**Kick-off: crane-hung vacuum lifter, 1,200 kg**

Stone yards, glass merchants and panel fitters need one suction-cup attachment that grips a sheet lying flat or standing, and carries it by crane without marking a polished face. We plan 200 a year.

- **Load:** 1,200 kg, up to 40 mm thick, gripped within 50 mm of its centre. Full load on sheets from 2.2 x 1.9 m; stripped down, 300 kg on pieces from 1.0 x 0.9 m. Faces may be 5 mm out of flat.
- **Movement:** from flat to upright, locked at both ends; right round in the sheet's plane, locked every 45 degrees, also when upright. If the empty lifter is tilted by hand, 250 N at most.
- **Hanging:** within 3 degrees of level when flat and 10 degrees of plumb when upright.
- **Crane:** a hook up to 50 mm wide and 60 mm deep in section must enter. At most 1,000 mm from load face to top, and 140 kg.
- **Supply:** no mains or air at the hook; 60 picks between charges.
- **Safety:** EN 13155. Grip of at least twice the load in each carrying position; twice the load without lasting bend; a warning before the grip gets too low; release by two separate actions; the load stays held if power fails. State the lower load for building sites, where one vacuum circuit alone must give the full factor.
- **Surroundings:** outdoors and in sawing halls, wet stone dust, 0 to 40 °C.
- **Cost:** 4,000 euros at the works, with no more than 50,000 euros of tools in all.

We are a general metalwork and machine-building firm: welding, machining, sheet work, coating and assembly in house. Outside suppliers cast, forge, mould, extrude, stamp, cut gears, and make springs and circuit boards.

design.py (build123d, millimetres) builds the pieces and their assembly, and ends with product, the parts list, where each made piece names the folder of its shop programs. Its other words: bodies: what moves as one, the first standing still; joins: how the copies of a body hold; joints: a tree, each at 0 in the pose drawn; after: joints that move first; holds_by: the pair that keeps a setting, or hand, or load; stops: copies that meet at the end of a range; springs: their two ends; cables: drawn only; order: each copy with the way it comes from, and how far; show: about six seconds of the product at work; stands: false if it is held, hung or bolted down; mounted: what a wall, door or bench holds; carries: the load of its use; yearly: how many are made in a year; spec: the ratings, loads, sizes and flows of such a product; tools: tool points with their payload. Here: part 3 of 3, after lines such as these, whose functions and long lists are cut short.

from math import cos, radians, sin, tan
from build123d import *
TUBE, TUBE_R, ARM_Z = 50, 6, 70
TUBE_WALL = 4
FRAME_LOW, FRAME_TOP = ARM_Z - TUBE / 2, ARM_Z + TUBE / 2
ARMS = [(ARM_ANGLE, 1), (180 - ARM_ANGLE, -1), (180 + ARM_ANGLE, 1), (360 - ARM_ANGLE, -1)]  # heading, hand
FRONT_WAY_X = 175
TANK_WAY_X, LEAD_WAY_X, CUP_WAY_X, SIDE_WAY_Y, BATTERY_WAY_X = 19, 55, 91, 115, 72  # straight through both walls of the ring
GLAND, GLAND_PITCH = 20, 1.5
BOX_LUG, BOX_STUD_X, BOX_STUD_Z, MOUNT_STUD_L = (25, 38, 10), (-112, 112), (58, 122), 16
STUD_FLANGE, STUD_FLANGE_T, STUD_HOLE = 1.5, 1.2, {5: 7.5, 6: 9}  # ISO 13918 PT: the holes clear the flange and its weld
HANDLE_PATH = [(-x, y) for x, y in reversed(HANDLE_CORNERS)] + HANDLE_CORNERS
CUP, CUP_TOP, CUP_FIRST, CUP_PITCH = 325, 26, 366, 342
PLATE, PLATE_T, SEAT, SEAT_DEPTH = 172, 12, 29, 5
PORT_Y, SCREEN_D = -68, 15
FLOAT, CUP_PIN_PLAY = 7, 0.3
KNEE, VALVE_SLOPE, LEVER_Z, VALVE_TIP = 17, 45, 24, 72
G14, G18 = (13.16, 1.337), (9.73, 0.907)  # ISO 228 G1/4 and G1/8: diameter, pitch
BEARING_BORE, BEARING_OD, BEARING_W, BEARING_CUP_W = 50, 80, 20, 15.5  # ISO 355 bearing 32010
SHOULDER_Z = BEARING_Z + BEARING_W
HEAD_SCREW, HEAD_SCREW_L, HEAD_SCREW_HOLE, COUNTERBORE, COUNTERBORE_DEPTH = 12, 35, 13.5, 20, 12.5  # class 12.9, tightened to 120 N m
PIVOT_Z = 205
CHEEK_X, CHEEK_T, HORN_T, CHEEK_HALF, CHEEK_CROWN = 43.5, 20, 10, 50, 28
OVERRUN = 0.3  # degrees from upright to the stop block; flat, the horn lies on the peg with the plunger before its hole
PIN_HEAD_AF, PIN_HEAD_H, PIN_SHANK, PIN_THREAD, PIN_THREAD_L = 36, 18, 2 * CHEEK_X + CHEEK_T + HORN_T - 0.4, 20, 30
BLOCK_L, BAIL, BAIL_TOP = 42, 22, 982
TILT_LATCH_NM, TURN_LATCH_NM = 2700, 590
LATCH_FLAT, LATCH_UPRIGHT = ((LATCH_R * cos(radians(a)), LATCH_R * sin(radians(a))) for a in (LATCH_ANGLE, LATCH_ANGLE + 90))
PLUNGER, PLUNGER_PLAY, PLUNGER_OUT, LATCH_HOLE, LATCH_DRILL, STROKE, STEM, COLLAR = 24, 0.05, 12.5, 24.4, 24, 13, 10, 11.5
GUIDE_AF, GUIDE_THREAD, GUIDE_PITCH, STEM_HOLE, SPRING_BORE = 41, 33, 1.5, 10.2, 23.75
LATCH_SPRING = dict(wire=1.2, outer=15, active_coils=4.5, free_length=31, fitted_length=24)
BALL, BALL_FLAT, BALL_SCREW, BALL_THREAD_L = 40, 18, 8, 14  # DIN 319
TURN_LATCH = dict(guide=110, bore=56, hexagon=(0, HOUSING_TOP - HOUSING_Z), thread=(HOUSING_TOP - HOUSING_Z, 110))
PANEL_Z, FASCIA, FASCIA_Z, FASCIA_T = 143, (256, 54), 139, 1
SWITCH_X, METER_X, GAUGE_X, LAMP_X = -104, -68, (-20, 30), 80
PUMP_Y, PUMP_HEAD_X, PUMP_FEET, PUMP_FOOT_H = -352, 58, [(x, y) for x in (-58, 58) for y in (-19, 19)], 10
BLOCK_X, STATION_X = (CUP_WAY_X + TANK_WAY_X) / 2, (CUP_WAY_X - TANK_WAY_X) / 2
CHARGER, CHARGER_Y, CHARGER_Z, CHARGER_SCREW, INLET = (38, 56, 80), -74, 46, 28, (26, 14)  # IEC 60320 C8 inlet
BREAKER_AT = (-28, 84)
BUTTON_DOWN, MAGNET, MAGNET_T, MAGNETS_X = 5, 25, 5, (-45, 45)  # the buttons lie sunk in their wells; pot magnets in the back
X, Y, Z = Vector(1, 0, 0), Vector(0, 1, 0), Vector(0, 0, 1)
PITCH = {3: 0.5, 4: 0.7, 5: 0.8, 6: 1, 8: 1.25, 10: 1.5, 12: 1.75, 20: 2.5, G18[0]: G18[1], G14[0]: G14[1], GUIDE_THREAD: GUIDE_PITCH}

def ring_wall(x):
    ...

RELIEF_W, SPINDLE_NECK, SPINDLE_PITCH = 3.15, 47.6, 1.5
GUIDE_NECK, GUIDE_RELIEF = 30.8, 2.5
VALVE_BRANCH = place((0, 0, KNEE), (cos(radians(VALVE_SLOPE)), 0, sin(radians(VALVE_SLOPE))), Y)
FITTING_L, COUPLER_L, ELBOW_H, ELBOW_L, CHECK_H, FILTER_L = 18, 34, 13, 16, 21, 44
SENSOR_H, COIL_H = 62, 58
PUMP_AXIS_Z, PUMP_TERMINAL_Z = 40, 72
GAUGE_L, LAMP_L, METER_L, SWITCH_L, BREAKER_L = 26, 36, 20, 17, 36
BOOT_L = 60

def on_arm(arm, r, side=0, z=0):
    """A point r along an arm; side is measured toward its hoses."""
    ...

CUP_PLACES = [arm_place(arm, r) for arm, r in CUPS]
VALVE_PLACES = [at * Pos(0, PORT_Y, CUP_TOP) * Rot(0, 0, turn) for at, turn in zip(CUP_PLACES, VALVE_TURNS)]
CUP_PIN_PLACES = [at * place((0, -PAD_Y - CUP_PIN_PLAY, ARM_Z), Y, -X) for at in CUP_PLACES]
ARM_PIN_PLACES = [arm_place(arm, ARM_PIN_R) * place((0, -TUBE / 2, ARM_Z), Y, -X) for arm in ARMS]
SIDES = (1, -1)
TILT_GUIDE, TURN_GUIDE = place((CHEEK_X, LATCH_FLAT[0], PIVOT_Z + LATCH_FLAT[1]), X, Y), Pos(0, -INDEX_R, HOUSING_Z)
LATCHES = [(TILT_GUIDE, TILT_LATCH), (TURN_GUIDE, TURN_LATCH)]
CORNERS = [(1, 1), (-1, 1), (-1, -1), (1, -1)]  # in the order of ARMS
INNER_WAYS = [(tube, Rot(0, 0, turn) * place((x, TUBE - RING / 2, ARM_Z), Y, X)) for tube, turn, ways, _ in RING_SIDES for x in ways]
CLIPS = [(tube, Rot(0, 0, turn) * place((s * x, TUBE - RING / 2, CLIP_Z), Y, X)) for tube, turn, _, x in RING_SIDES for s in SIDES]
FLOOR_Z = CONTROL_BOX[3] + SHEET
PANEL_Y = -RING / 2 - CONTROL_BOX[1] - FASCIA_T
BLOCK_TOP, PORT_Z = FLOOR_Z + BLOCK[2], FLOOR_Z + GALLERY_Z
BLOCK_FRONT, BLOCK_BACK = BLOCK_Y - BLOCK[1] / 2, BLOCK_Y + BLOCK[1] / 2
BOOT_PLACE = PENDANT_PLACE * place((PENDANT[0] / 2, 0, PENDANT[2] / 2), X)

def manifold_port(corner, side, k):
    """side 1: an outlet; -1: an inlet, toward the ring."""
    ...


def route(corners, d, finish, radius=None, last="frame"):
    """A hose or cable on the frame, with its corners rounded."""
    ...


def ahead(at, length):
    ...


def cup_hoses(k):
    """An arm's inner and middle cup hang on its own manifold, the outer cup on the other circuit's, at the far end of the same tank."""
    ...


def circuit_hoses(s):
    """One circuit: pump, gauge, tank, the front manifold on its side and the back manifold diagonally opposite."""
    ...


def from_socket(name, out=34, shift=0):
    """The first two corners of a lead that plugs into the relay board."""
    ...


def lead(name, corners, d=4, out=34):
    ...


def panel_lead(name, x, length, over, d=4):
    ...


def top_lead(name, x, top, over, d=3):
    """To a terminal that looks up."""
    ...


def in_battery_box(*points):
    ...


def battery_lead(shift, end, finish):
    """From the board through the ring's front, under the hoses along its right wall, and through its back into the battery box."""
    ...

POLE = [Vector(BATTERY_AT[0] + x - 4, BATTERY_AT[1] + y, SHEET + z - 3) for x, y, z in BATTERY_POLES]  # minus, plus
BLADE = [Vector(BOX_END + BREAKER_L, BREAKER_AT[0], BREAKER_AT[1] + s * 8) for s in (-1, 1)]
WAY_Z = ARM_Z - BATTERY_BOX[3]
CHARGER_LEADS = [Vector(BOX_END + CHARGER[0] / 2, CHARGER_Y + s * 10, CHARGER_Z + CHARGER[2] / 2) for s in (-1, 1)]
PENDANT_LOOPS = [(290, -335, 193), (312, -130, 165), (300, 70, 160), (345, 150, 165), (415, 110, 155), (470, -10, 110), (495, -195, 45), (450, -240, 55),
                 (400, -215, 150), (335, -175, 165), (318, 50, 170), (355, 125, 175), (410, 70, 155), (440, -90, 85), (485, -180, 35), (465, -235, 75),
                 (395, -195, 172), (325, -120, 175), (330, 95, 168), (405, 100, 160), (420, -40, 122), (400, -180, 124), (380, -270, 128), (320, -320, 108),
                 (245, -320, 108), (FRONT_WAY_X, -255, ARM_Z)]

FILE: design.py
# Vacuum: the pump holds each tank between -72 and -80 kPa, with or without a load. At -72 a cup, backed to 270 mm by its plate, holds 4.85 kN:
# 4.9 times its share of the rated load flat and 2.2 times upright, with the lean; under a slab that doesn't bend an inner cup takes up to 1.9 kN.
# Each circuit has the inner and middle cups of one diagonal and the outer cups of the other, so that it alone holds the load in balance:
# twice the rated load flat, but upright only twice 600 kg, or 200 with the arms off, which are the limits where EN 13155 asks that of each circuit.
# Supply: one rail of 12 V from the 12 Ah battery, through the 10 A breaker and the main switch, 7 A at most; the charger gives 13.8 V, 1 A,
# through the same breaker. All but the pump lies behind a 2 A self-resetting fuse on the board, and the pendant behind one of 1 A as well.
# Pump, 6 A: relay K1, started by either vacuum switch, on the tanks' side of the release valves. With full tanks the idle lifter draws 40 mA.
# Release valves, two coils of 0.25 A each, four-core leads: they stay gripping or released, also with the power off or the pendant's cable cut.
# Pendant, five-core cable: the middle button feeds the grip coils. One outer button gives the release coils their plus, the other their minus,
# each on a core of its own, so that no one short, stuck button or welded relay vents a cup.
# Warning lamp, 30 mA: relay K3 drops and lights it when either warning switch, on the cups' side, opens at -65 kPa, or its lead breaks.
# Buzzer, on the board: sounds with the lamp from grip until release (latching relay K2), and from its own 3 V cell if the rail dies while
# the main switch is on. Battery meter, 10 mA: on the switched rail.
CABLES = [  # the leads' keyed plugs and push-on terminals are left out
    *(hose for k in range(4) for hose in cup_hoses(k)),
    *(hose for s in SIDES for hose in circuit_hoses(s)),
    lead("pump", [(2, -252, 112), (2, -275, 128), (0, -300, 135), (0, PUMP_Y, 135), (0, PUMP_Y, FLOOR_Z + PUMP_TERMINAL_Z)], 6, 26),
    lead("switch", [(SWITCH_X + 28, -244, 112), (SWITCH_X - 5, -244, 124), (SWITCH_X - 5, -300, 134), (SWITCH_X, -345, PANEL_Z), (SWITCH_X, PANEL_Y + SWITCH_L, PANEL_Z)], 6, 32),
    panel_lead("meter", METER_X + 10, METER_L, -75),
    panel_lead("lamp", LAMP_X + 8, LAMP_L, 75, 3),
    *(wire for side, s in (("a", -1), ("b", 1)) for wire in (
        top_lead(f"valve_{side}", s * BLOCK_X, BLOCK_TOP + COIL_H, 156, 4), top_lead(f"sensor_{side}", s * TANK_WAY_X, BLOCK_TOP + SENSOR_H, 158),
        top_lead(f"warning_{side}", s * CUP_WAY_X, BLOCK_TOP + SENSOR_H, 162))),
    battery_lead(-2, in_battery_box((-2 - BATTERY_WAY_X, BREAKER_AT[0], WAY_Z), (-68, BREAKER_AT[0], BLADE[0].Z), BLADE[0]), "red plastic"),
    battery_lead(2, in_battery_box((2 - BATTERY_WAY_X, -38, WAY_Z), (-68, -40, POLE[0].Z), (-68, POLE[0].Y, POLE[0].Z), POLE[0]), "black plastic"),
    route(in_battery_box(BLADE[1], BLADE[1] + X * 12, POLE[1] - X * 18, POLE[1]), 3.5, "red plastic"),
    route(in_battery_box(CHARGER_LEADS[0], CHARGER_LEADS[0] + Z * 16, POLE[0] + (-18, 0, 2), POLE[0] + Z * 2), 2.2, "black plastic"),
    route(in_battery_box(CHARGER_LEADS[1], CHARGER_LEADS[1] + Z * 16, (-78, -54, 102), (-78, -48, BLADE[0].Z + 3), BLADE[0] + (11, -2, 3), BLADE[0] + (0, -2, 3)),
          2.2, "red plastic"),
    route([ahead(BOOT_PLACE, BOOT_L - 5), *PENDANT_LOOPS, (FRONT_WAY_X, -191, ARM_Z), (FRONT_WAY_X, -168, ARM_Z), (140, -170, ARM_Z + 8), (LEAD_WAY_X, -170, ARM_Z + 8),
           (LEAD_WAY_X + 1, -204, ARM_Z + 4), (LEAD_WAY_X + 20, -258, ARM_Z - 2), *from_socket("pendant", 46)[::-1]], 7, "black rubber", 45),
]


# ==== The product
def n(piece, *numbers):
    return [f"{piece}-{k}" for k in numbers]


def all_of(*pieces):
    return [f"{piece}-{k + 1}" for piece in pieces for k in range(PIECES[piece][0])]


def thread(male, d, a, b, pitch=None):
    a, b = ([0, 0, v] if isinstance(v, (int, float)) else list(v) for v in (a, b))
    return {"male": male, "d": d, "pitch": pitch or PITCH[d], "from": a, "to": b}


def made(count, folder, material, finish, **more):
    return count, {"folder": folder, "material": material, "finish": finish, **more}


def bought(count, name, finish=None, material=None, grams=None, **more):
    return count, {"bought": name, **{k: v for k, v in dict(finish=finish, material=material, grams=grams).items() if v}, **more}


GREEN, ZINC, BLACK, BRASS = "#46c620 paint", "zinc steel", "black plastic", "nickel"
S355, S235, DC01, CRMO, C45, ALU = "structural steel S355", "mild steel S235", "steel DC01", "alloy steel 42CrMo4", "steel C45", "aluminium 6061-T6"
G18_MALE = [thread(True, G18[0], 0, -6)]
CUP_VALVE, PUMP = "45 degree swivel ball valve G1/4 with 6 mm push-in outlet", "twin-head oil-free diaphragm vacuum pump 12 V 72 W, 2 x 28 l/min, on rubber feet"
GAUGE, HAND_CONTROL, BEARING = "panel vacuum gauge 25 mm, -1 to 0 bar, 4 mm push-in", "three-button pendant switch 12 V 5 A, guarded buttons", "tapered roller bearing 32010, 50 x 80 x 20"
PIECES = {
    "Lift bar": made(1, "lift_bar", S355, GREEN),
    "Bail block": made(1, "bail_block", S355, GREEN),
    "Bar cap": made(2, "bar_cap", S235, GREEN),
    "Bail": made(1, "bail", S355, GREEN),
    "Peg": made(1, "peg", S355, GREEN),
    "Fork plate": made(1, "fork_plate", S355, GREEN),
    "Plain fork plate": made(1, "plain_fork_plate", S355, GREEN),
    "Pivot boss": made(1, "pivot_boss", S355, GREEN),
    "Bush": made(2, "bush", "phosphor bronze", "bronze"),
    "Head plate": made(1, "head_plate", S355, GREEN),
    "Latch cheek": made(1, "latch_cheek", "structural steel S690QL", ZINC, threads=[thread(False, GUIDE_THREAD, (*LATCH_FLAT, CHEEK_T), (*LATCH_FLAT, 0))]),
    "Horn cheek": made(1, "horn_cheek", S355, ZINC),
    "Stop block": made(1, "stop_block", S355, ZINC),
    "Tilt pin": made(1, "tilt_pin", CRMO, ZINC, threads=[thread(True, PIN_THREAD, PIN_SHANK + RELIEF_W, PIN_SHANK + PIN_THREAD_L)]),
    "Tilt guide": made(1, "tilt_guide", CRMO, ZINC, threads=[thread(True, GUIDE_THREAD, 0, CHEEK_T - GUIDE_RELIEF)]),
    "Turn guide": made(1, "turn_guide", CRMO, ZINC, threads=[thread(True, GUIDE_THREAD, TURN_LATCH["thread"][0] + GUIDE_RELIEF, TURN_LATCH["guide"])]),
    "Tilt plunger": made(1, "tilt_plunger", CRMO, "blackened steel"),
    "Turn plunger": made(1, "turn_plunger", CRMO, "blackened steel"),
    "Latch spring": made(2, "latch_spring", "spring steel", "steel"),
    "Housing": made(1, "housing", C45, ZINC),
    "Spindle": made(1, "spindle", CRMO, "blackened steel"),
    "Index disc": made(1, "index_disc", S355, GREEN),
    "Floor plate": made(1, "floor_plate", S355, GREEN),
    "Front tube": made(1, "front_tube", S355, GREEN, threads=[thread(False, GLAND, ring_wall(FRONT_WAY_X), Vector(ring_wall(FRONT_WAY_X)) + Y * TUBE_WALL, GLAND_PITCH)]),
    "Back tube": made(1, "back_tube", S355, GREEN),
    "Side tube": made(2, "side_tube", S355, GREEN),
    "Socket": made(4, "socket", S355, GREEN),
    "Post": made(4, "post", S235, GREEN),
    "Box lug": made(4, "box_lug", S235, GREEN),
    "Handle": made(1, "handle", S235, GREEN),
    "Arm": made(4, "arm", S355, GREEN),
    "Spigot": made(4, "spigot", S355, GREEN),
    "Cup": made(12, "cup", "silicone", "#eef0ef plastic"),
    "Cup plate": made(12, "cup_plate", ALU, "aluminium"),
    "Saddle": made(12, "saddle", "aluminium A380", "aluminium"),
    "Cup spring": made(12, "cup_spring", "spring steel", "steel"),
    "Tank shell": made(2, "tank_shell", S235, GREEN),
    "Tank end": made(4, "tank_end", S235, GREEN),
    "Tank lug": made(2, "tank_lug", S235, GREEN),
    "Manifold": made(4, "manifold", ALU, "aluminium"),
    "Valve block": made(2, "valve_block", ALU, "aluminium"),
    "Control tray": made(1, "control_tray", DC01, GREEN),
    "Control cover": made(1, "control_cover", DC01, GREEN),
    "Battery tray": made(1, "battery_tray", DC01, GREEN),
    "Battery cover": made(1, "battery_cover", DC01, GREEN),
    "Vent hood": made(3, "vent_hood", DC01, GREEN),
    "Battery strap": made(1, "battery_strap", "galvanised steel DX51D", ZINC),
    "Fascia": made(1, "fascia", "acrylic", "white plastic"),
    "Relay board": made(1, "relay_board", "FR4", "green plastic"),
    "Tilt washer": bought(1, "ISO7089 M20"),
    "Tilt nut": bought(1, "ISO7040 M20"),
    "Guide nut": bought(1, "thin nut DIN 936 M33 x 1.5", ZINC, C45, 140, threads=[thread(False, GUIDE_THREAD, 0, 14)]),
    "Head screw": bought(6, f"ISO4762 M{HEAD_SCREW}x{HEAD_SCREW_L}"),
    "Flange screw": bought(6, "ISO4762 M10x35"),
    "Saddle screw": bought(60, "ISO4762 M6x14", ZINC),
    "Valve screw": bought(4, "ISO4762 M3x30"),
    "Mount nut": bought(12, "flange lock nut DIN 6926 M6", ZINC, C45, 4, threads=[thread(False, 6, 0, 9.1)]),
    "Clinch nut": bought(12, "CLINCH M4"),
    "Block screw": bought(4, "ISO7380 M5x12", ZINC),
    "Cover screw": bought(12, "ISO7380 M4x6", ZINC),
    "Foot screw": bought(6, "ISO7380 M4x8", ZINC),
    "Board screw": bought(4, "ISO7380 M3x6"),
    "Standoff": bought(4, "STANDOFF M3x10"),
    "Stud nut": bought(8, "flange lock nut DIN 6926 M5", ZINC, C45, 2, threads=[thread(False, 5, 0, 7.1)]),
    "Breaker nut": bought(1, "ISO4035 M10x1"),

    "Pin washer": bought(12, "ISO7089 M12"),
    "Dowel": bought(2, "ISO2338 8x20"),
    "O ring": bought(4, "ORING 5x1.5"),
    "Weld stud": bought(8, "weld stud ISO 13918 PT M5 x 30", "steel", S235, 5, threads=[thread(True, 5, STUD_FLANGE_T, 30)]),
    "Mount stud": bought(12, "weld stud ISO 13918 PT M6 x 16", "steel", S235, 4, threads=[thread(True, 6, STUD_FLANGE_T, MOUNT_STUD_L)]),
    "Cup pin": bought(12, "clevis pin ISO 2341 B 12 x 75", ZINC, C45, 75),
    "Arm pin": bought(4, "ball-lock pin 12 x 50", "blackened steel", CRMO, 80),
    "R clip": bought(12, "spring cotter clip DIN 11024 3 mm", ZINC, "spring steel", 7, flexible=True),
    "Bearing outer ring": bought(2, BEARING, "steel", "bearing steel 100Cr6", 130),
    "Bearing inner ring": bought(2, BEARING, "steel", "bearing steel 100Cr6", 240),
    "Shaft seal": bought(1, "radial shaft seal 60 x 80 x 8 NBR", "black rubber", "rubber NBR", 25),
    "Tab washer": bought(1, "tab washer MB10", "steel", DC01, 16),
    "Slotted nut": bought(1, "slotted bearing nut KM10, M50 x 1.5", "steel", C45, 140, threads=[thread(False, BEARING_BORE, 0, 11, SPINDLE_PITCH)]),
    "Grease nipple": bought(1, "grease nipple DIN 71412 A M6", ZINC, S235, 3, threads=[thread(True, 6, 0, -5.5)]),
    "Ball knob": bought(2, "ball knob DIN 319, 40 mm, M8", "#d8281c plastic", "bakelite", 45, threads=[thread(False, BALL_SCREW, 0, BALL_THREAD_L + 4)]),
    "End cap": bought(4, "ribbed insert for 50 x 50 x 4 tube", BLACK, "LDPE", 12),
    "Handle plug": bought(2, "ribbed insert for 25 x 2.5 tube", BLACK, "LDPE", 3),
    "Grommet": bought(11 + len(INNER_WAYS), "open grommet for a 22 mm hole", "black rubber", "rubber EPDM", 2),
    "Hose clip": bought(len(CLIPS), "push-in clip for three 8 mm hoses, 6 mm hole", BLACK, "PA6", 2),
    "Gland": bought(1, "cable gland M20 x 1.5 for 6 to 12 mm", BLACK, "PA6", 9, threads=[thread(True, GLAND, 0, -8, GLAND_PITCH)]),
    "Screen": bought(12, "suction cup screen 15 mm, 60 mesh", "stainless steel", "stainless steel 304", 2),
    "Cup valve": bought(12, CUP_VALVE, BRASS, "brass CW617N", 85, threads=[thread(True, G14[0], 0, -9)]),
    "Cup valve lever": bought(12, CUP_VALVE, "#d8483c plastic", "PA6", 4),
    "Cup valve outlet": bought(12, CUP_VALVE, BLACK, "PBT-GF30", 8),
    "Coupler": bought(12, "self-closing coupler G1/8 with 6 mm hose plug", BRASS, "brass C360", 28, threads=G18_MALE),
    "Hose fitting": bought(8, "push-in fitting G1/8 x 8 mm", BRASS, "brass C360", 14, threads=G18_MALE),
    "Tank elbow": bought(2, "push-in swivel elbow G1/8 x 8 mm", BLACK, "brass C360", 18, threads=G18_MALE),
    "Gauge elbow": bought(2, "push-in swivel elbow G1/8 x 4 mm", BLACK, "brass C360", 14, threads=G18_MALE),
    "Check valve": bought(2, "swivel elbow check valve G1/8 x 8 mm", BRASS, "brass C360", 28, threads=G18_MALE),
    "Port plug": bought(12, "sealing plug DIN 908 G1/8", "blackened steel", "brass C360", 6, threads=G18_MALE),
    "Filter": bought(2, "in-line vacuum filter G1/8 x 8 mm with bowl", "grey plastic", "PA6", 35, threads=G18_MALE),
    "Vacuum switch": bought(2, "adjustable vacuum switch G1/8, 12 V 5 A, closes at -72 and opens at -80 kPa", "grey plastic", "PBT-GF30", 110, threads=G18_MALE),
    "Warning switch": bought(2, "adjustable vacuum switch G1/8, 12 V 5 A, closed beyond -65 kPa", "grey plastic", "PBT-GF30", 110, threads=G18_MALE),
    "Release valve": bought(2, "3/2 bistable double-solenoid vacuum valve 12 V 3 W", BLACK, "PBT-GF30", 160),
    "Pump": bought(1, PUMP, "aluminium", "aluminium A380", 2300),
    "Pump foot": bought(4, PUMP, "black rubber", "rubber NR", 6, threads=[thread(False, 4, 0, 8)]),
    "Main switch": bought(1, "two-pole rocker switch 12 V 10 A", BLACK, "PA6 V0", 8),
    "Battery meter": bought(1, "battery meter 12 V 0.1 W", "grey plastic", "ABS", 12),
    "Gauge": bought(2, GAUGE, "chrome", "brass C360", 25, threads=[thread(True, 22, 0, -16, 1)]),
    "Gauge dial": bought(2, GAUGE, "white plastic", "ABS", 1),
    "Warning lamp": bought(1, "22 mm flashing LED lamp 12 V 0.4 W", "#f0d830 plastic", "PC", 18, threads=[thread(True, 22, 0, -20, 1)]),
    "Panel nut": bought(3, "panel nut M22 x 1", BLACK, "PA6", 2, threads=[thread(False, 22, 0, 4, 1)]),
    "Battery": bought(1, "sealed lead-acid battery 12 V 12 Ah", BLACK, "ABS", 3600),
    "Battery pad": bought(7, "self-adhesive foam strip 20 x 6", "black rubber", "foam", 1),
    "Charger": bought(1, "enclosed class II battery charger 13.8 V 1 A with mains fuse", BLACK, "ABS V0", 180,
                      threads=[thread(False, 4, (0, 0, s * CHARGER_SCREW), (8, 0, s * CHARGER_SCREW)) for s in SIDES]),
    "Breaker": bought(1, "thermal circuit breaker 10 A", BLACK, "bakelite", 15, threads=[thread(True, 10, 0, 10, 1)]),
    "Pendant": bought(1, HAND_CONTROL, "#ffa050 plastic", "ABS", 260),
    "Pendant button": bought(3, HAND_CONTROL, "#d06a50 plastic", "ABS", 5),
    "Pendant magnet": bought(2, f"neodymium pot magnet {MAGNET} x {MAGNET_T}", ZINC, S235, 18),
    "Pendant boot": bought(1, HAND_CONTROL, BLACK, "PVC", 15),
}

BODIES = {
    "bar": all_of("Lift bar", "Bail block", "Bar cap", "Bail", "Peg", "Fork plate", "Plain fork plate", "Pivot boss", "Bush"),
    "head": all_of("Head plate", "Latch cheek", "Horn cheek", "Stop block", "Tilt pin", "Tilt washer", "Tilt nut", "Tilt guide", "Turn guide", "Guide nut",
                   "Latch spring", "Housing", "Head screw", "Dowel", "Grease nipple", "Shaft seal", "Bearing outer ring"),
    "tilt latch": ["Tilt plunger-1", "Ball knob-1"],
    "turn latch": ["Turn plunger-1", "Ball knob-2"],
    **{f"cup {k}": [f"{piece}-{k}" for piece in ("Cup", "Cup plate", "Screen", "Saddle", "Cup valve", "Cup valve lever", "Cup valve outlet")]
       + n("Saddle screw", *range(5 * k - 4, 5 * k + 1)) for k in range(1, 13)},
}
BODIES["frame"] = [copy for copy in all_of(*PIECES) if not any(copy in copies for copies in BODIES.values())]
SIDE_OF_CORNER = (1, 2, 2, 1)


def joined(kind, *pairs):
    return [[a, b, kind] for a, b in pairs]


def put(copies, way, travel):
    return {"put": [copies] if isinstance(copies, str) else copies, "from": [round(v, 4) for v in way], "travel": travel}


def group(name, first, *steps):
    return {"group": name, "steps": [{"put": [first] if isinstance(first, str) else first}, *steps]}


def axis_of(at):
    return ahead(at, 1) - at.position


def vacuum(start, end):
    return {"of": "air", "bar": -0.8, "in": [round(v, 1) for v in start.position], "out": [round(v, 1) for v in end.position], "bore": 3}


def cup_steps(k):
    """Cup k is built aside, lifted onto its arm over its spring, and pinned."""
    way = axis_of(CUP_PIN_PLACES[k - 1])
    return [group(f"cup {k}", f"Cup plate-{k}", put(f"Cup-{k}", -Z, 30), put(f"Screen-{k}", -Z, 30), put(f"Saddle-{k}", Z, 30),
                  put(n("Saddle screw", *range(5 * k - 4, 5 * k + 1)), Z, 90), put(f"Cup spring-{k}", Z, 90),
                  put([f"{piece}-{k}" for piece in ("Cup valve", "Cup valve lever", "Cup valve outlet")], Z, 80)),
            put(f"@cup {k}", -Z, 110), put(f"Cup pin-{k}", -way, 85), put(f"Pin washer-{k}", way, 20), put(f"R clip-{k}", Z, 35)]


def arm_steps(k):
    out, way = on_arm(ARMS[k - 1], 1), axis_of(ARM_PIN_PLACES[k - 1])
    return [group(f"arm {k}", f"Arm-{k}", put(f"Spigot-{k}", -out, 110), put(f"End cap-{k}", out, 30)), put(f"@arm {k}", out, 220), put(f"Arm pin-{k}", -way, 70)]


def block_steps(j):
    s, both = SIDES[j - 1], (2 * j - 1, 2 * j)
    return [group(f"valve block {j}", f"Valve block-{j}", put([f"Filter-{j}", f"Hose fitting-{6 + j}"], Y, 15), put([f"Check valve-{j}", f"Port plug-{8 + j}"], -Y, 15),
                  put(f"Gauge elbow-{j}", s * X, 15), put(f"Port plug-{10 + j}", -s * X, 15), put([f"Vacuum switch-{j}", f"Warning switch-{j}"], Z, 15),
                  put(n("O ring", *both), Z, 15), put(f"Release valve-{j}", Z, 70), put(n("Valve screw", *both), Z, 70)),
            put(f"@valve block {j}", Z, 150) | {"path": [[0, -8, 0], [0, 0, 150]]}, put(n("Block screw", *both), -Z, 20)]


def manifold_steps(k):
    sx, sy = CORNERS[k - 1]
    second = f"Port plug-{4 + k}" if sy > 0 else f"Hose fitting-{2 + k}"
    return [group(f"manifold {k}", f"Manifold-{k}", put(f"Port plug-{k}", Z, 20), put([f"Hose fitting-{k}", second], -sx * X, 20),
                  put(n("Coupler", 3 * k - 2, 3 * k - 1, 3 * k), sx * X, 20)),
            put(f"@manifold {k}", sy * Y, 40), put(n("Stud nut", 2 * k - 1, 2 * k), sy * Y, 20)]


def tank_steps(j):
    s, corners = SIDES[j - 1], [k + 1 for k in range(4) if SIDE_OF_CORNER[k] == j]
    return [group(f"tank {j}", f"Tank shell-{j}", *(put(f"Tank end-{k}", CORNERS[k - 1][1] * Y, 20) for k in corners), put(f"Tank lug-{j}", -s * X, 20),
                  *(put(n("Weld stud", 2 * k - 1, 2 * k), CORNERS[k - 1][1] * Y, 20) for k in corners),
                  put(f"Tank elbow-{j}", Y, 20), put(f"Port plug-{6 + j}", -Y, 20), *(step for k in corners for step in manifold_steps(k))),
            put(f"@tank {j}", Z, 150), put(n("Mount nut", *corners), Z, 30)]


ORDER = [
    {"put": ["Floor plate-1"]}, put("Front tube-1", -Y, 60), put("Back tube-1", Y, 60), put("Side tube-1", X, 60), put("Side tube-2", -X, 60),
    *(put(f"Socket-{k + 1}", on_arm(arm, 1), 60) for k, arm in enumerate(ARMS)), put(all_of("Post", "Box lug"), Z, 30), put("Handle-1", Z, 40),
    put(n("Mount stud", 1, 2, 3, 4), Z, 15), put(n("Mount stud", 5, 6, 7, 8), -Y, 15), put(n("Mount stud", 9, 10, 11, 12), Y, 15),
    put("Handle plug-1", Vector(HANDLE_PATH[0]).sub(HANDLE_PATH[1]).normalized(), 20), put("Handle plug-2", Vector(HANDLE_PATH[-1]).sub(HANDLE_PATH[-2]).normalized(), 20),
    put(n("Grommet", 1, 4), X, 15), put(n("Grommet", 2, 3), -X, 15), put(["Grommet-5", "Gland-1"], -Y, 15),
    *(put(f"Grommet-{k}", axis_of(at), 15) for k, (_, at) in enumerate(INNER_WAYS, 12)), *(put(f"Hose clip-{k}", axis_of(at), 15) for k, (_, at) in enumerate(CLIPS, 1)),
    put("Spindle-1", -Z, 120), put("Index disc-1", Z, 110), put(all_of("Flange screw"), -Z, 50),
    # the tapered bearings come apart: both outer rings are pressed into the bare housing, and the inner rings go onto the spindle one by one, each under a sleeve
    group("hub", "Housing-1", put("Bearing outer ring-2", Z, 40), put(["Bearing outer ring-1", "Bearing inner ring-1"], -Z, 40), put("Shaft seal-1", -Z, 20),
          put(all_of("Dowel"), Z, 20), put("Grease nipple-1", X, 15)),
    put("@hub", Z, 100), put("Bearing inner ring-2", Z, 60), put("Tab washer-1", Z, 40), put("Slotted nut-1", Z, 40),
    group("turn latch", "Turn guide-1", put("Latch spring-2", -Z, 80), put("Turn plunger-1", -Z, 130)),
    group("yoke", "Head plate-1", put("Latch cheek-1", Z, 20), put("Horn cheek-1", Z, 20), put("Stop block-1", Z, 20),
          put("@turn latch", -Z, 60), put("Guide nut-1", Z, 50), put("Ball knob-2", Z, 30)),
    put("@yoke", Z, 120), put(all_of("Head screw"), Z, 50),
    group("bar", "Pivot boss-1", put("Fork plate-1", X, 20), put("Plain fork plate-1", -X, 20), put("Lift bar-1", Z, 100), put("Peg-1", -X, 100), put("Bar cap-1", Z, 20),
          put("Bail block-1", Y, 20), put("Bar cap-2", Y, 20), put("Bail-1", Z, 80), put("Bush-1", X, 35), put("Bush-2", -X, 35)),
    put("@bar", Z, 280), put("Tilt pin-1", X, 160), put("Tilt washer-1", -X, 40), put("Tilt nut-1", -X, 40),
    group("tilt latch", "Tilt guide-1", put("Latch spring-1", -X, 60), put("Tilt plunger-1", -X, 80), put("Ball knob-1", X, 30)), put("@tilt latch", X, 40),
    *tank_steps(1), *tank_steps(2),
    group("control tray", "Control tray-1", put("Vent hood-1", X, 15), put("Vent hood-2", -X, 15), put(all_of("Standoff"), Y, 15), put(n("Clinch nut", 1, 2, 3, 4), Y, 10), put(n("Clinch nut", 7, 8), -Y, 10)),
    put("@control tray", -Y, 18) | {"path": [[0, -18, 0], [0, 0, 150]]}, put(n("Mount nut", 5, 6, 7, 8), -Y, 20), put(n("Grommet", 6, 7, 8, 9, 10), -Y, 15),
    put("Relay board-1", -Y, 15), put(all_of("Board screw"), -Y, 15),
    *block_steps(1), *block_steps(2),
    put(all_of("Pump", "Pump foot"), Z, 150), put(n("Foot screw", 1, 2, 3, 4), -Z, 20),
    group("control cover", "Control cover-1", put("Fascia-1", -Y, 15), put(["Gauge-1", "Gauge dial-1"], -Y, 40), put(["Gauge-2", "Gauge dial-2"], -Y, 40),
          put("Warning lamp-1", -Y, 45), put(all_of("Panel nut"), Y, 40), put(["Main switch-1", "Battery meter-1"], -Y, 30)),
    put("@control cover", Z, 150), put(n("Cover screw", 1, 2, 3, 4), -Y, 15), put(n("Cover screw", 7, 8), Y, 15),
    group("battery tray", "Battery tray-1", put("Vent hood-3", -X, 15), put(n("Clinch nut", 5, 6), -Y, 10), put(n("Clinch nut", 9, 10), Y, 10), put(n("Clinch nut", 11, 12), -Z, 10)),
    put("@battery tray", Y, 20), put(n("Mount nut", 9, 10, 11, 12), Y, 20), put("Grommet-11", Y, 15),
    put("Charger-1", Z, 120), put(n("Foot screw", 5, 6), X, 15), put("Breaker-1", -X, 20), put("Breaker nut-1", X, 20),
    put(n("Battery pad", 1, 2), Y, 15), put("Battery-1", Z, 120),
    group("battery strap", "Battery strap-1", put("Battery pad-5", -Z, 15), put("Battery pad-6", -X, 15), put("Battery pad-7", X, 15)), put("@battery strap", Z, 120), put(n("Cover screw", 11, 12), Z, 120),
    group("battery cover", "Battery cover-1", put(n("Battery pad", 3, 4), -Y, 15)),
    put("@battery cover", Z, 120), put(n("Cover screw", 5, 6), Y, 15), put(n("Cover screw", 9, 10), -Y, 15),
    *(step for k in range(1, 5) for step in arm_steps(k)),
    *(step for k in range(1, 13) for step in cup_steps(k)),
    group("pendant", all_of("Pendant", "Pendant button", "Pendant boot"), put(all_of("Pendant magnet"), -Z, 15)), put("@pendant", Z, 40),
]
PAYLOAD_KG = 1200

product = {
    "name": "Twelve-cup battery vacuum lifter, 1200 kg",
    "yearly": 200,
    "pieces": {name: entry for name, (_, entry) in PIECES.items()},
    "bodies": BODIES,
    "joins": [  # screws and the tilt guide go in with thread locker, which also seals the cup plates' holes; nuts have a nylon insert, a tab washer or thread locker
        # MAG fillet and butt welds, the boss from inside the fork; plug welds in the arms; stud welds on the ring, its lugs and the tanks
        *joined("weld", *((tube, "Floor plate-1") for tube in all_of("Front tube", "Back tube", "Side tube")),
                *((a, b) for a in all_of("Front tube", "Back tube") for b in all_of("Side tube")),
                *(pair for k, j in enumerate(SIDE_OF_CORNER, 1) for pair in (
                    (f"Socket-{k}", f"Side tube-{j}"), (f"Post-{k}", f"Socket-{k}"), ("Handle-1", f"Post-{k}"),
                    (f"Tank end-{k}", f"Tank shell-{j}"), (f"Weld stud-{2 * k - 1}", f"Tank end-{k}"), (f"Weld stud-{2 * k}", f"Tank end-{k}"))),
                *zip(all_of("Tank lug"), all_of("Tank shell")), *zip(all_of("Box lug"), n("Front tube", 1, 1) + n("Back tube", 1, 1)),
                *zip(all_of("Mount stud"), n("Side tube", *SIDE_OF_CORNER) + n("Front tube", 1, 1) + n("Box lug", 1, 2) + n("Back tube", 1, 1) + n("Box lug", 3, 4)),
                *((piece, "Head plate-1") for piece in all_of("Latch cheek", "Horn cheek", "Stop block")),
                *((piece, "Lift bar-1") for piece in ("Fork plate-1", "Plain fork plate-1", "Peg-1", "Bar cap-1", "Bail block-1")),
                *((plate, "Pivot boss-1") for plate in all_of("Fork plate", "Plain fork plate")), ("Bar cap-2", "Bail block-1"), ("Bail-1", "Bail block-1"),
                *zip(all_of("Spigot"), all_of("Arm")), *zip(all_of("Vent hood"), n("Control tray", 1, 1) + n("Battery tray", 1))),
        *joined("press", *((bush, "Pivot boss-1") for bush in all_of("Bush")),
                *((piece, "Housing-1") for piece in all_of("Bearing outer ring", "Shaft seal", "Dowel")),
                *((ring, "Spindle-1") for ring in all_of("Bearing inner ring")),
                *zip(all_of("End cap"), all_of("Arm")), *((plug, "Handle-1") for plug in all_of("Handle plug")), *zip(all_of("Screen"), all_of("Cup")),
                *zip(all_of("Gauge dial"), all_of("Gauge")),
                *zip(all_of("Grommet"), [*n("Side tube", *SIDE_OF_CORNER), *["Front tube-1"] * 6, "Back tube-1", *(tube for tube, _ in INNER_WAYS)]),
                *((piece, "Control tray-1") for piece in all_of("Standoff") + n("Clinch nut", 1, 2, 3, 4, 7, 8)),
                *((nut, "Battery tray-1") for nut in n("Clinch nut", 5, 6, 9, 10, 11, 12))),
        *joined("overmould", *zip(all_of("Cup"), all_of("Cup plate"))),
        *joined("clamp", *zip(all_of("R clip"), all_of("Cup pin"))),
        *joined("snap", ("Main switch-1", "Control cover-1"), ("Battery meter-1", "Control cover-1"), *zip(all_of("Arm pin"), all_of("Socket")),
                *zip(all_of("Hose clip"), (tube for tube, _ in CLIPS))),
        *joined("glue", *zip(all_of("Battery pad"), n("Battery tray", 1, 1) + n("Battery cover", 1, 1) + n("Battery strap", 1, 1, 1)),
                *((magnet, "Pendant-1") for magnet in all_of("Pendant magnet"))),
        *joined("magnet", *((magnet, "Control cover-1") for magnet in all_of("Pendant magnet"))),
    ],
    "joints": [  # tilt latches at 0 and 90 degrees, rotation every 45; both are moved by hand.
        # The tilt has no balancer: it takes 152 N m empty and 2 N m more for each kg, so heavy loads travel in the position in which they were picked.
        {"name": "tilt", "type": "hinge", "on": "bar", "moves": "head", "at": [0, 0, PIVOT_Z], "axis": [1, 0, 0], "range": [0, 90 + OVERRUN],
         "after": {"tilt latch": STROKE}, "holds_by": ["Tilt plunger-1", "Fork plate-1"]},
        {"name": "rotation", "type": "hinge", "on": "head", "moves": "frame", "at": [0, 0, SHOULDER_Z], "axis": [0, 0, 1],
         "after": {"turn latch": STROKE}, "holds_by": ["Turn plunger-1", "Index disc-1"]},
        {"name": "tilt latch", "type": "slide", "on": "head", "moves": "tilt latch", "at": list(TILT_GUIDE.position), "axis": [1, 0, 0], "range": [0, STROKE]},
        {"name": "turn latch", "type": "slide", "on": "head", "moves": "turn latch", "at": list(TURN_GUIDE.position), "axis": [0, 0, 1], "range": [0, STROKE]},
        *({"name": f"float {k}", "type": "slide", "on": "frame", "moves": f"cup {k}", "at": list(ahead(at, ARM_Z)), "axis": [0, 0, 1], "range": [0, FLOAT]}
          for k, at in enumerate(CUP_PLACES, 1)),
    ],
    "stops": [
        {"joint": "tilt", "at": 0, "between": ["Horn cheek-1", "Peg-1"]}, {"joint": "tilt", "at": 90 + OVERRUN, "between": ["Stop block-1", "Lift bar-1"]},
        {"joint": "tilt latch", "at": 0, "between": ["Ball knob-1", "Tilt guide-1"]}, {"joint": "tilt latch", "at": STROKE, "between": ["Tilt plunger-1", "Tilt guide-1"]},
        {"joint": "turn latch", "at": 0, "between": ["Ball knob-2", "Turn guide-1"]}, {"joint": "turn latch", "at": STROKE, "between": ["Turn plunger-1", "Turn guide-1"]},
        *({"joint": f"float {k}", "at": at, "between": [f"Saddle-{k}", f"Cup pin-{k}"]} for k in range(1, 13) for at in (0, FLOAT)),
    ],
    "springs": [
        *({"copy": f"Latch spring-{k}", "from": ["head", list(ahead(at, latch["bore"]))], "to": [body, list(ahead(at, latch["bore"] - LATCH_SPRING["fitted_length"]))]}
          for k, body, (at, latch) in zip((1, 2), ("tilt latch", "turn latch"), LATCHES)),
        *({"copy": f"Cup spring-{k}", "from": ["frame", list(ahead(at, FRAME_LOW))], "to": [f"cup {k}", list(ahead(at, CUP_TOP - SEAT_DEPTH))]}
          for k, at in enumerate(CUP_PLACES, 1)),
    ],
    "cables": CABLES,
    "order": ORDER,
    "show": [
        {"move": {f"float {k}": FLOAT for k in range(1, 13)}, "seconds": 0.4}, {"move": {f"float {k}": 0 for k in range(1, 13)}, "seconds": 0.4},
        {"move": {"tilt latch": STROKE}, "seconds": 0.3}, {"move": {"tilt": 90}, "seconds": 1.6}, {"move": {"tilt latch": 0}, "seconds": 0.2},
        {"move": {"turn latch": STROKE}, "seconds": 0.3}, {"move": {"rotation": 90}, "seconds": 1.3}, {"move": {"rotation": 0}, "seconds": 1.1},
        {"move": {"turn latch": 0}, "seconds": 0.2},
        {"move": {"tilt latch": STROKE}, "seconds": 0.2}, {"move": {"tilt": 0}, "seconds": 1.3}, {"move": {"tilt latch": 0}, "seconds": 0.2},
    ],
    "tools": [{"on": "Floor plate-1", "at": [0, 0, 0], "payload_kg": PAYLOAD_KG}],  # the middle of the cups' plane
    "carries": [{"on": all_of("Cup plate"), "newtons": round(PAYLOAD_KG * 9.81)}],
    "stands": False,
    "mounted": ["Bail-1"],
    "spec": {
        "grams": 131000,
        "size": [1935, 1675, BAIL_TOP], "volts": 12, "watts": 84,
        "loads": [{"joint": "tilt", "newton_metres": TILT_LATCH_NM}, {"joint": "rotation", "newton_metres": TURN_LATCH_NM}],
        "flows": [  # hoses lead from each of these to the next, and from the last to the pump
            vacuum(CUP_PLACES[0] * Pos(0, PORT_Y, CUP_TOP - 4), VALVE_PLACES[0] * VALVE_BRANCH * Pos(0, 0, VALVE_TIP - 8)),
            vacuum(manifold_port(CORNERS[0], 1, 1) * Pos(0, 0, -7), manifold_port(CORNERS[0], -1, -1) * Pos(0, 0, -7)),
            vacuum(Pos(CUP_WAY_X, BLOCK_BACK + FILTER_L - 12, PORT_Z), Pos(TANK_WAY_X, BLOCK_FRONT - CHECK_H, PORT_Z + ELBOW_L - 10))],
    },
}
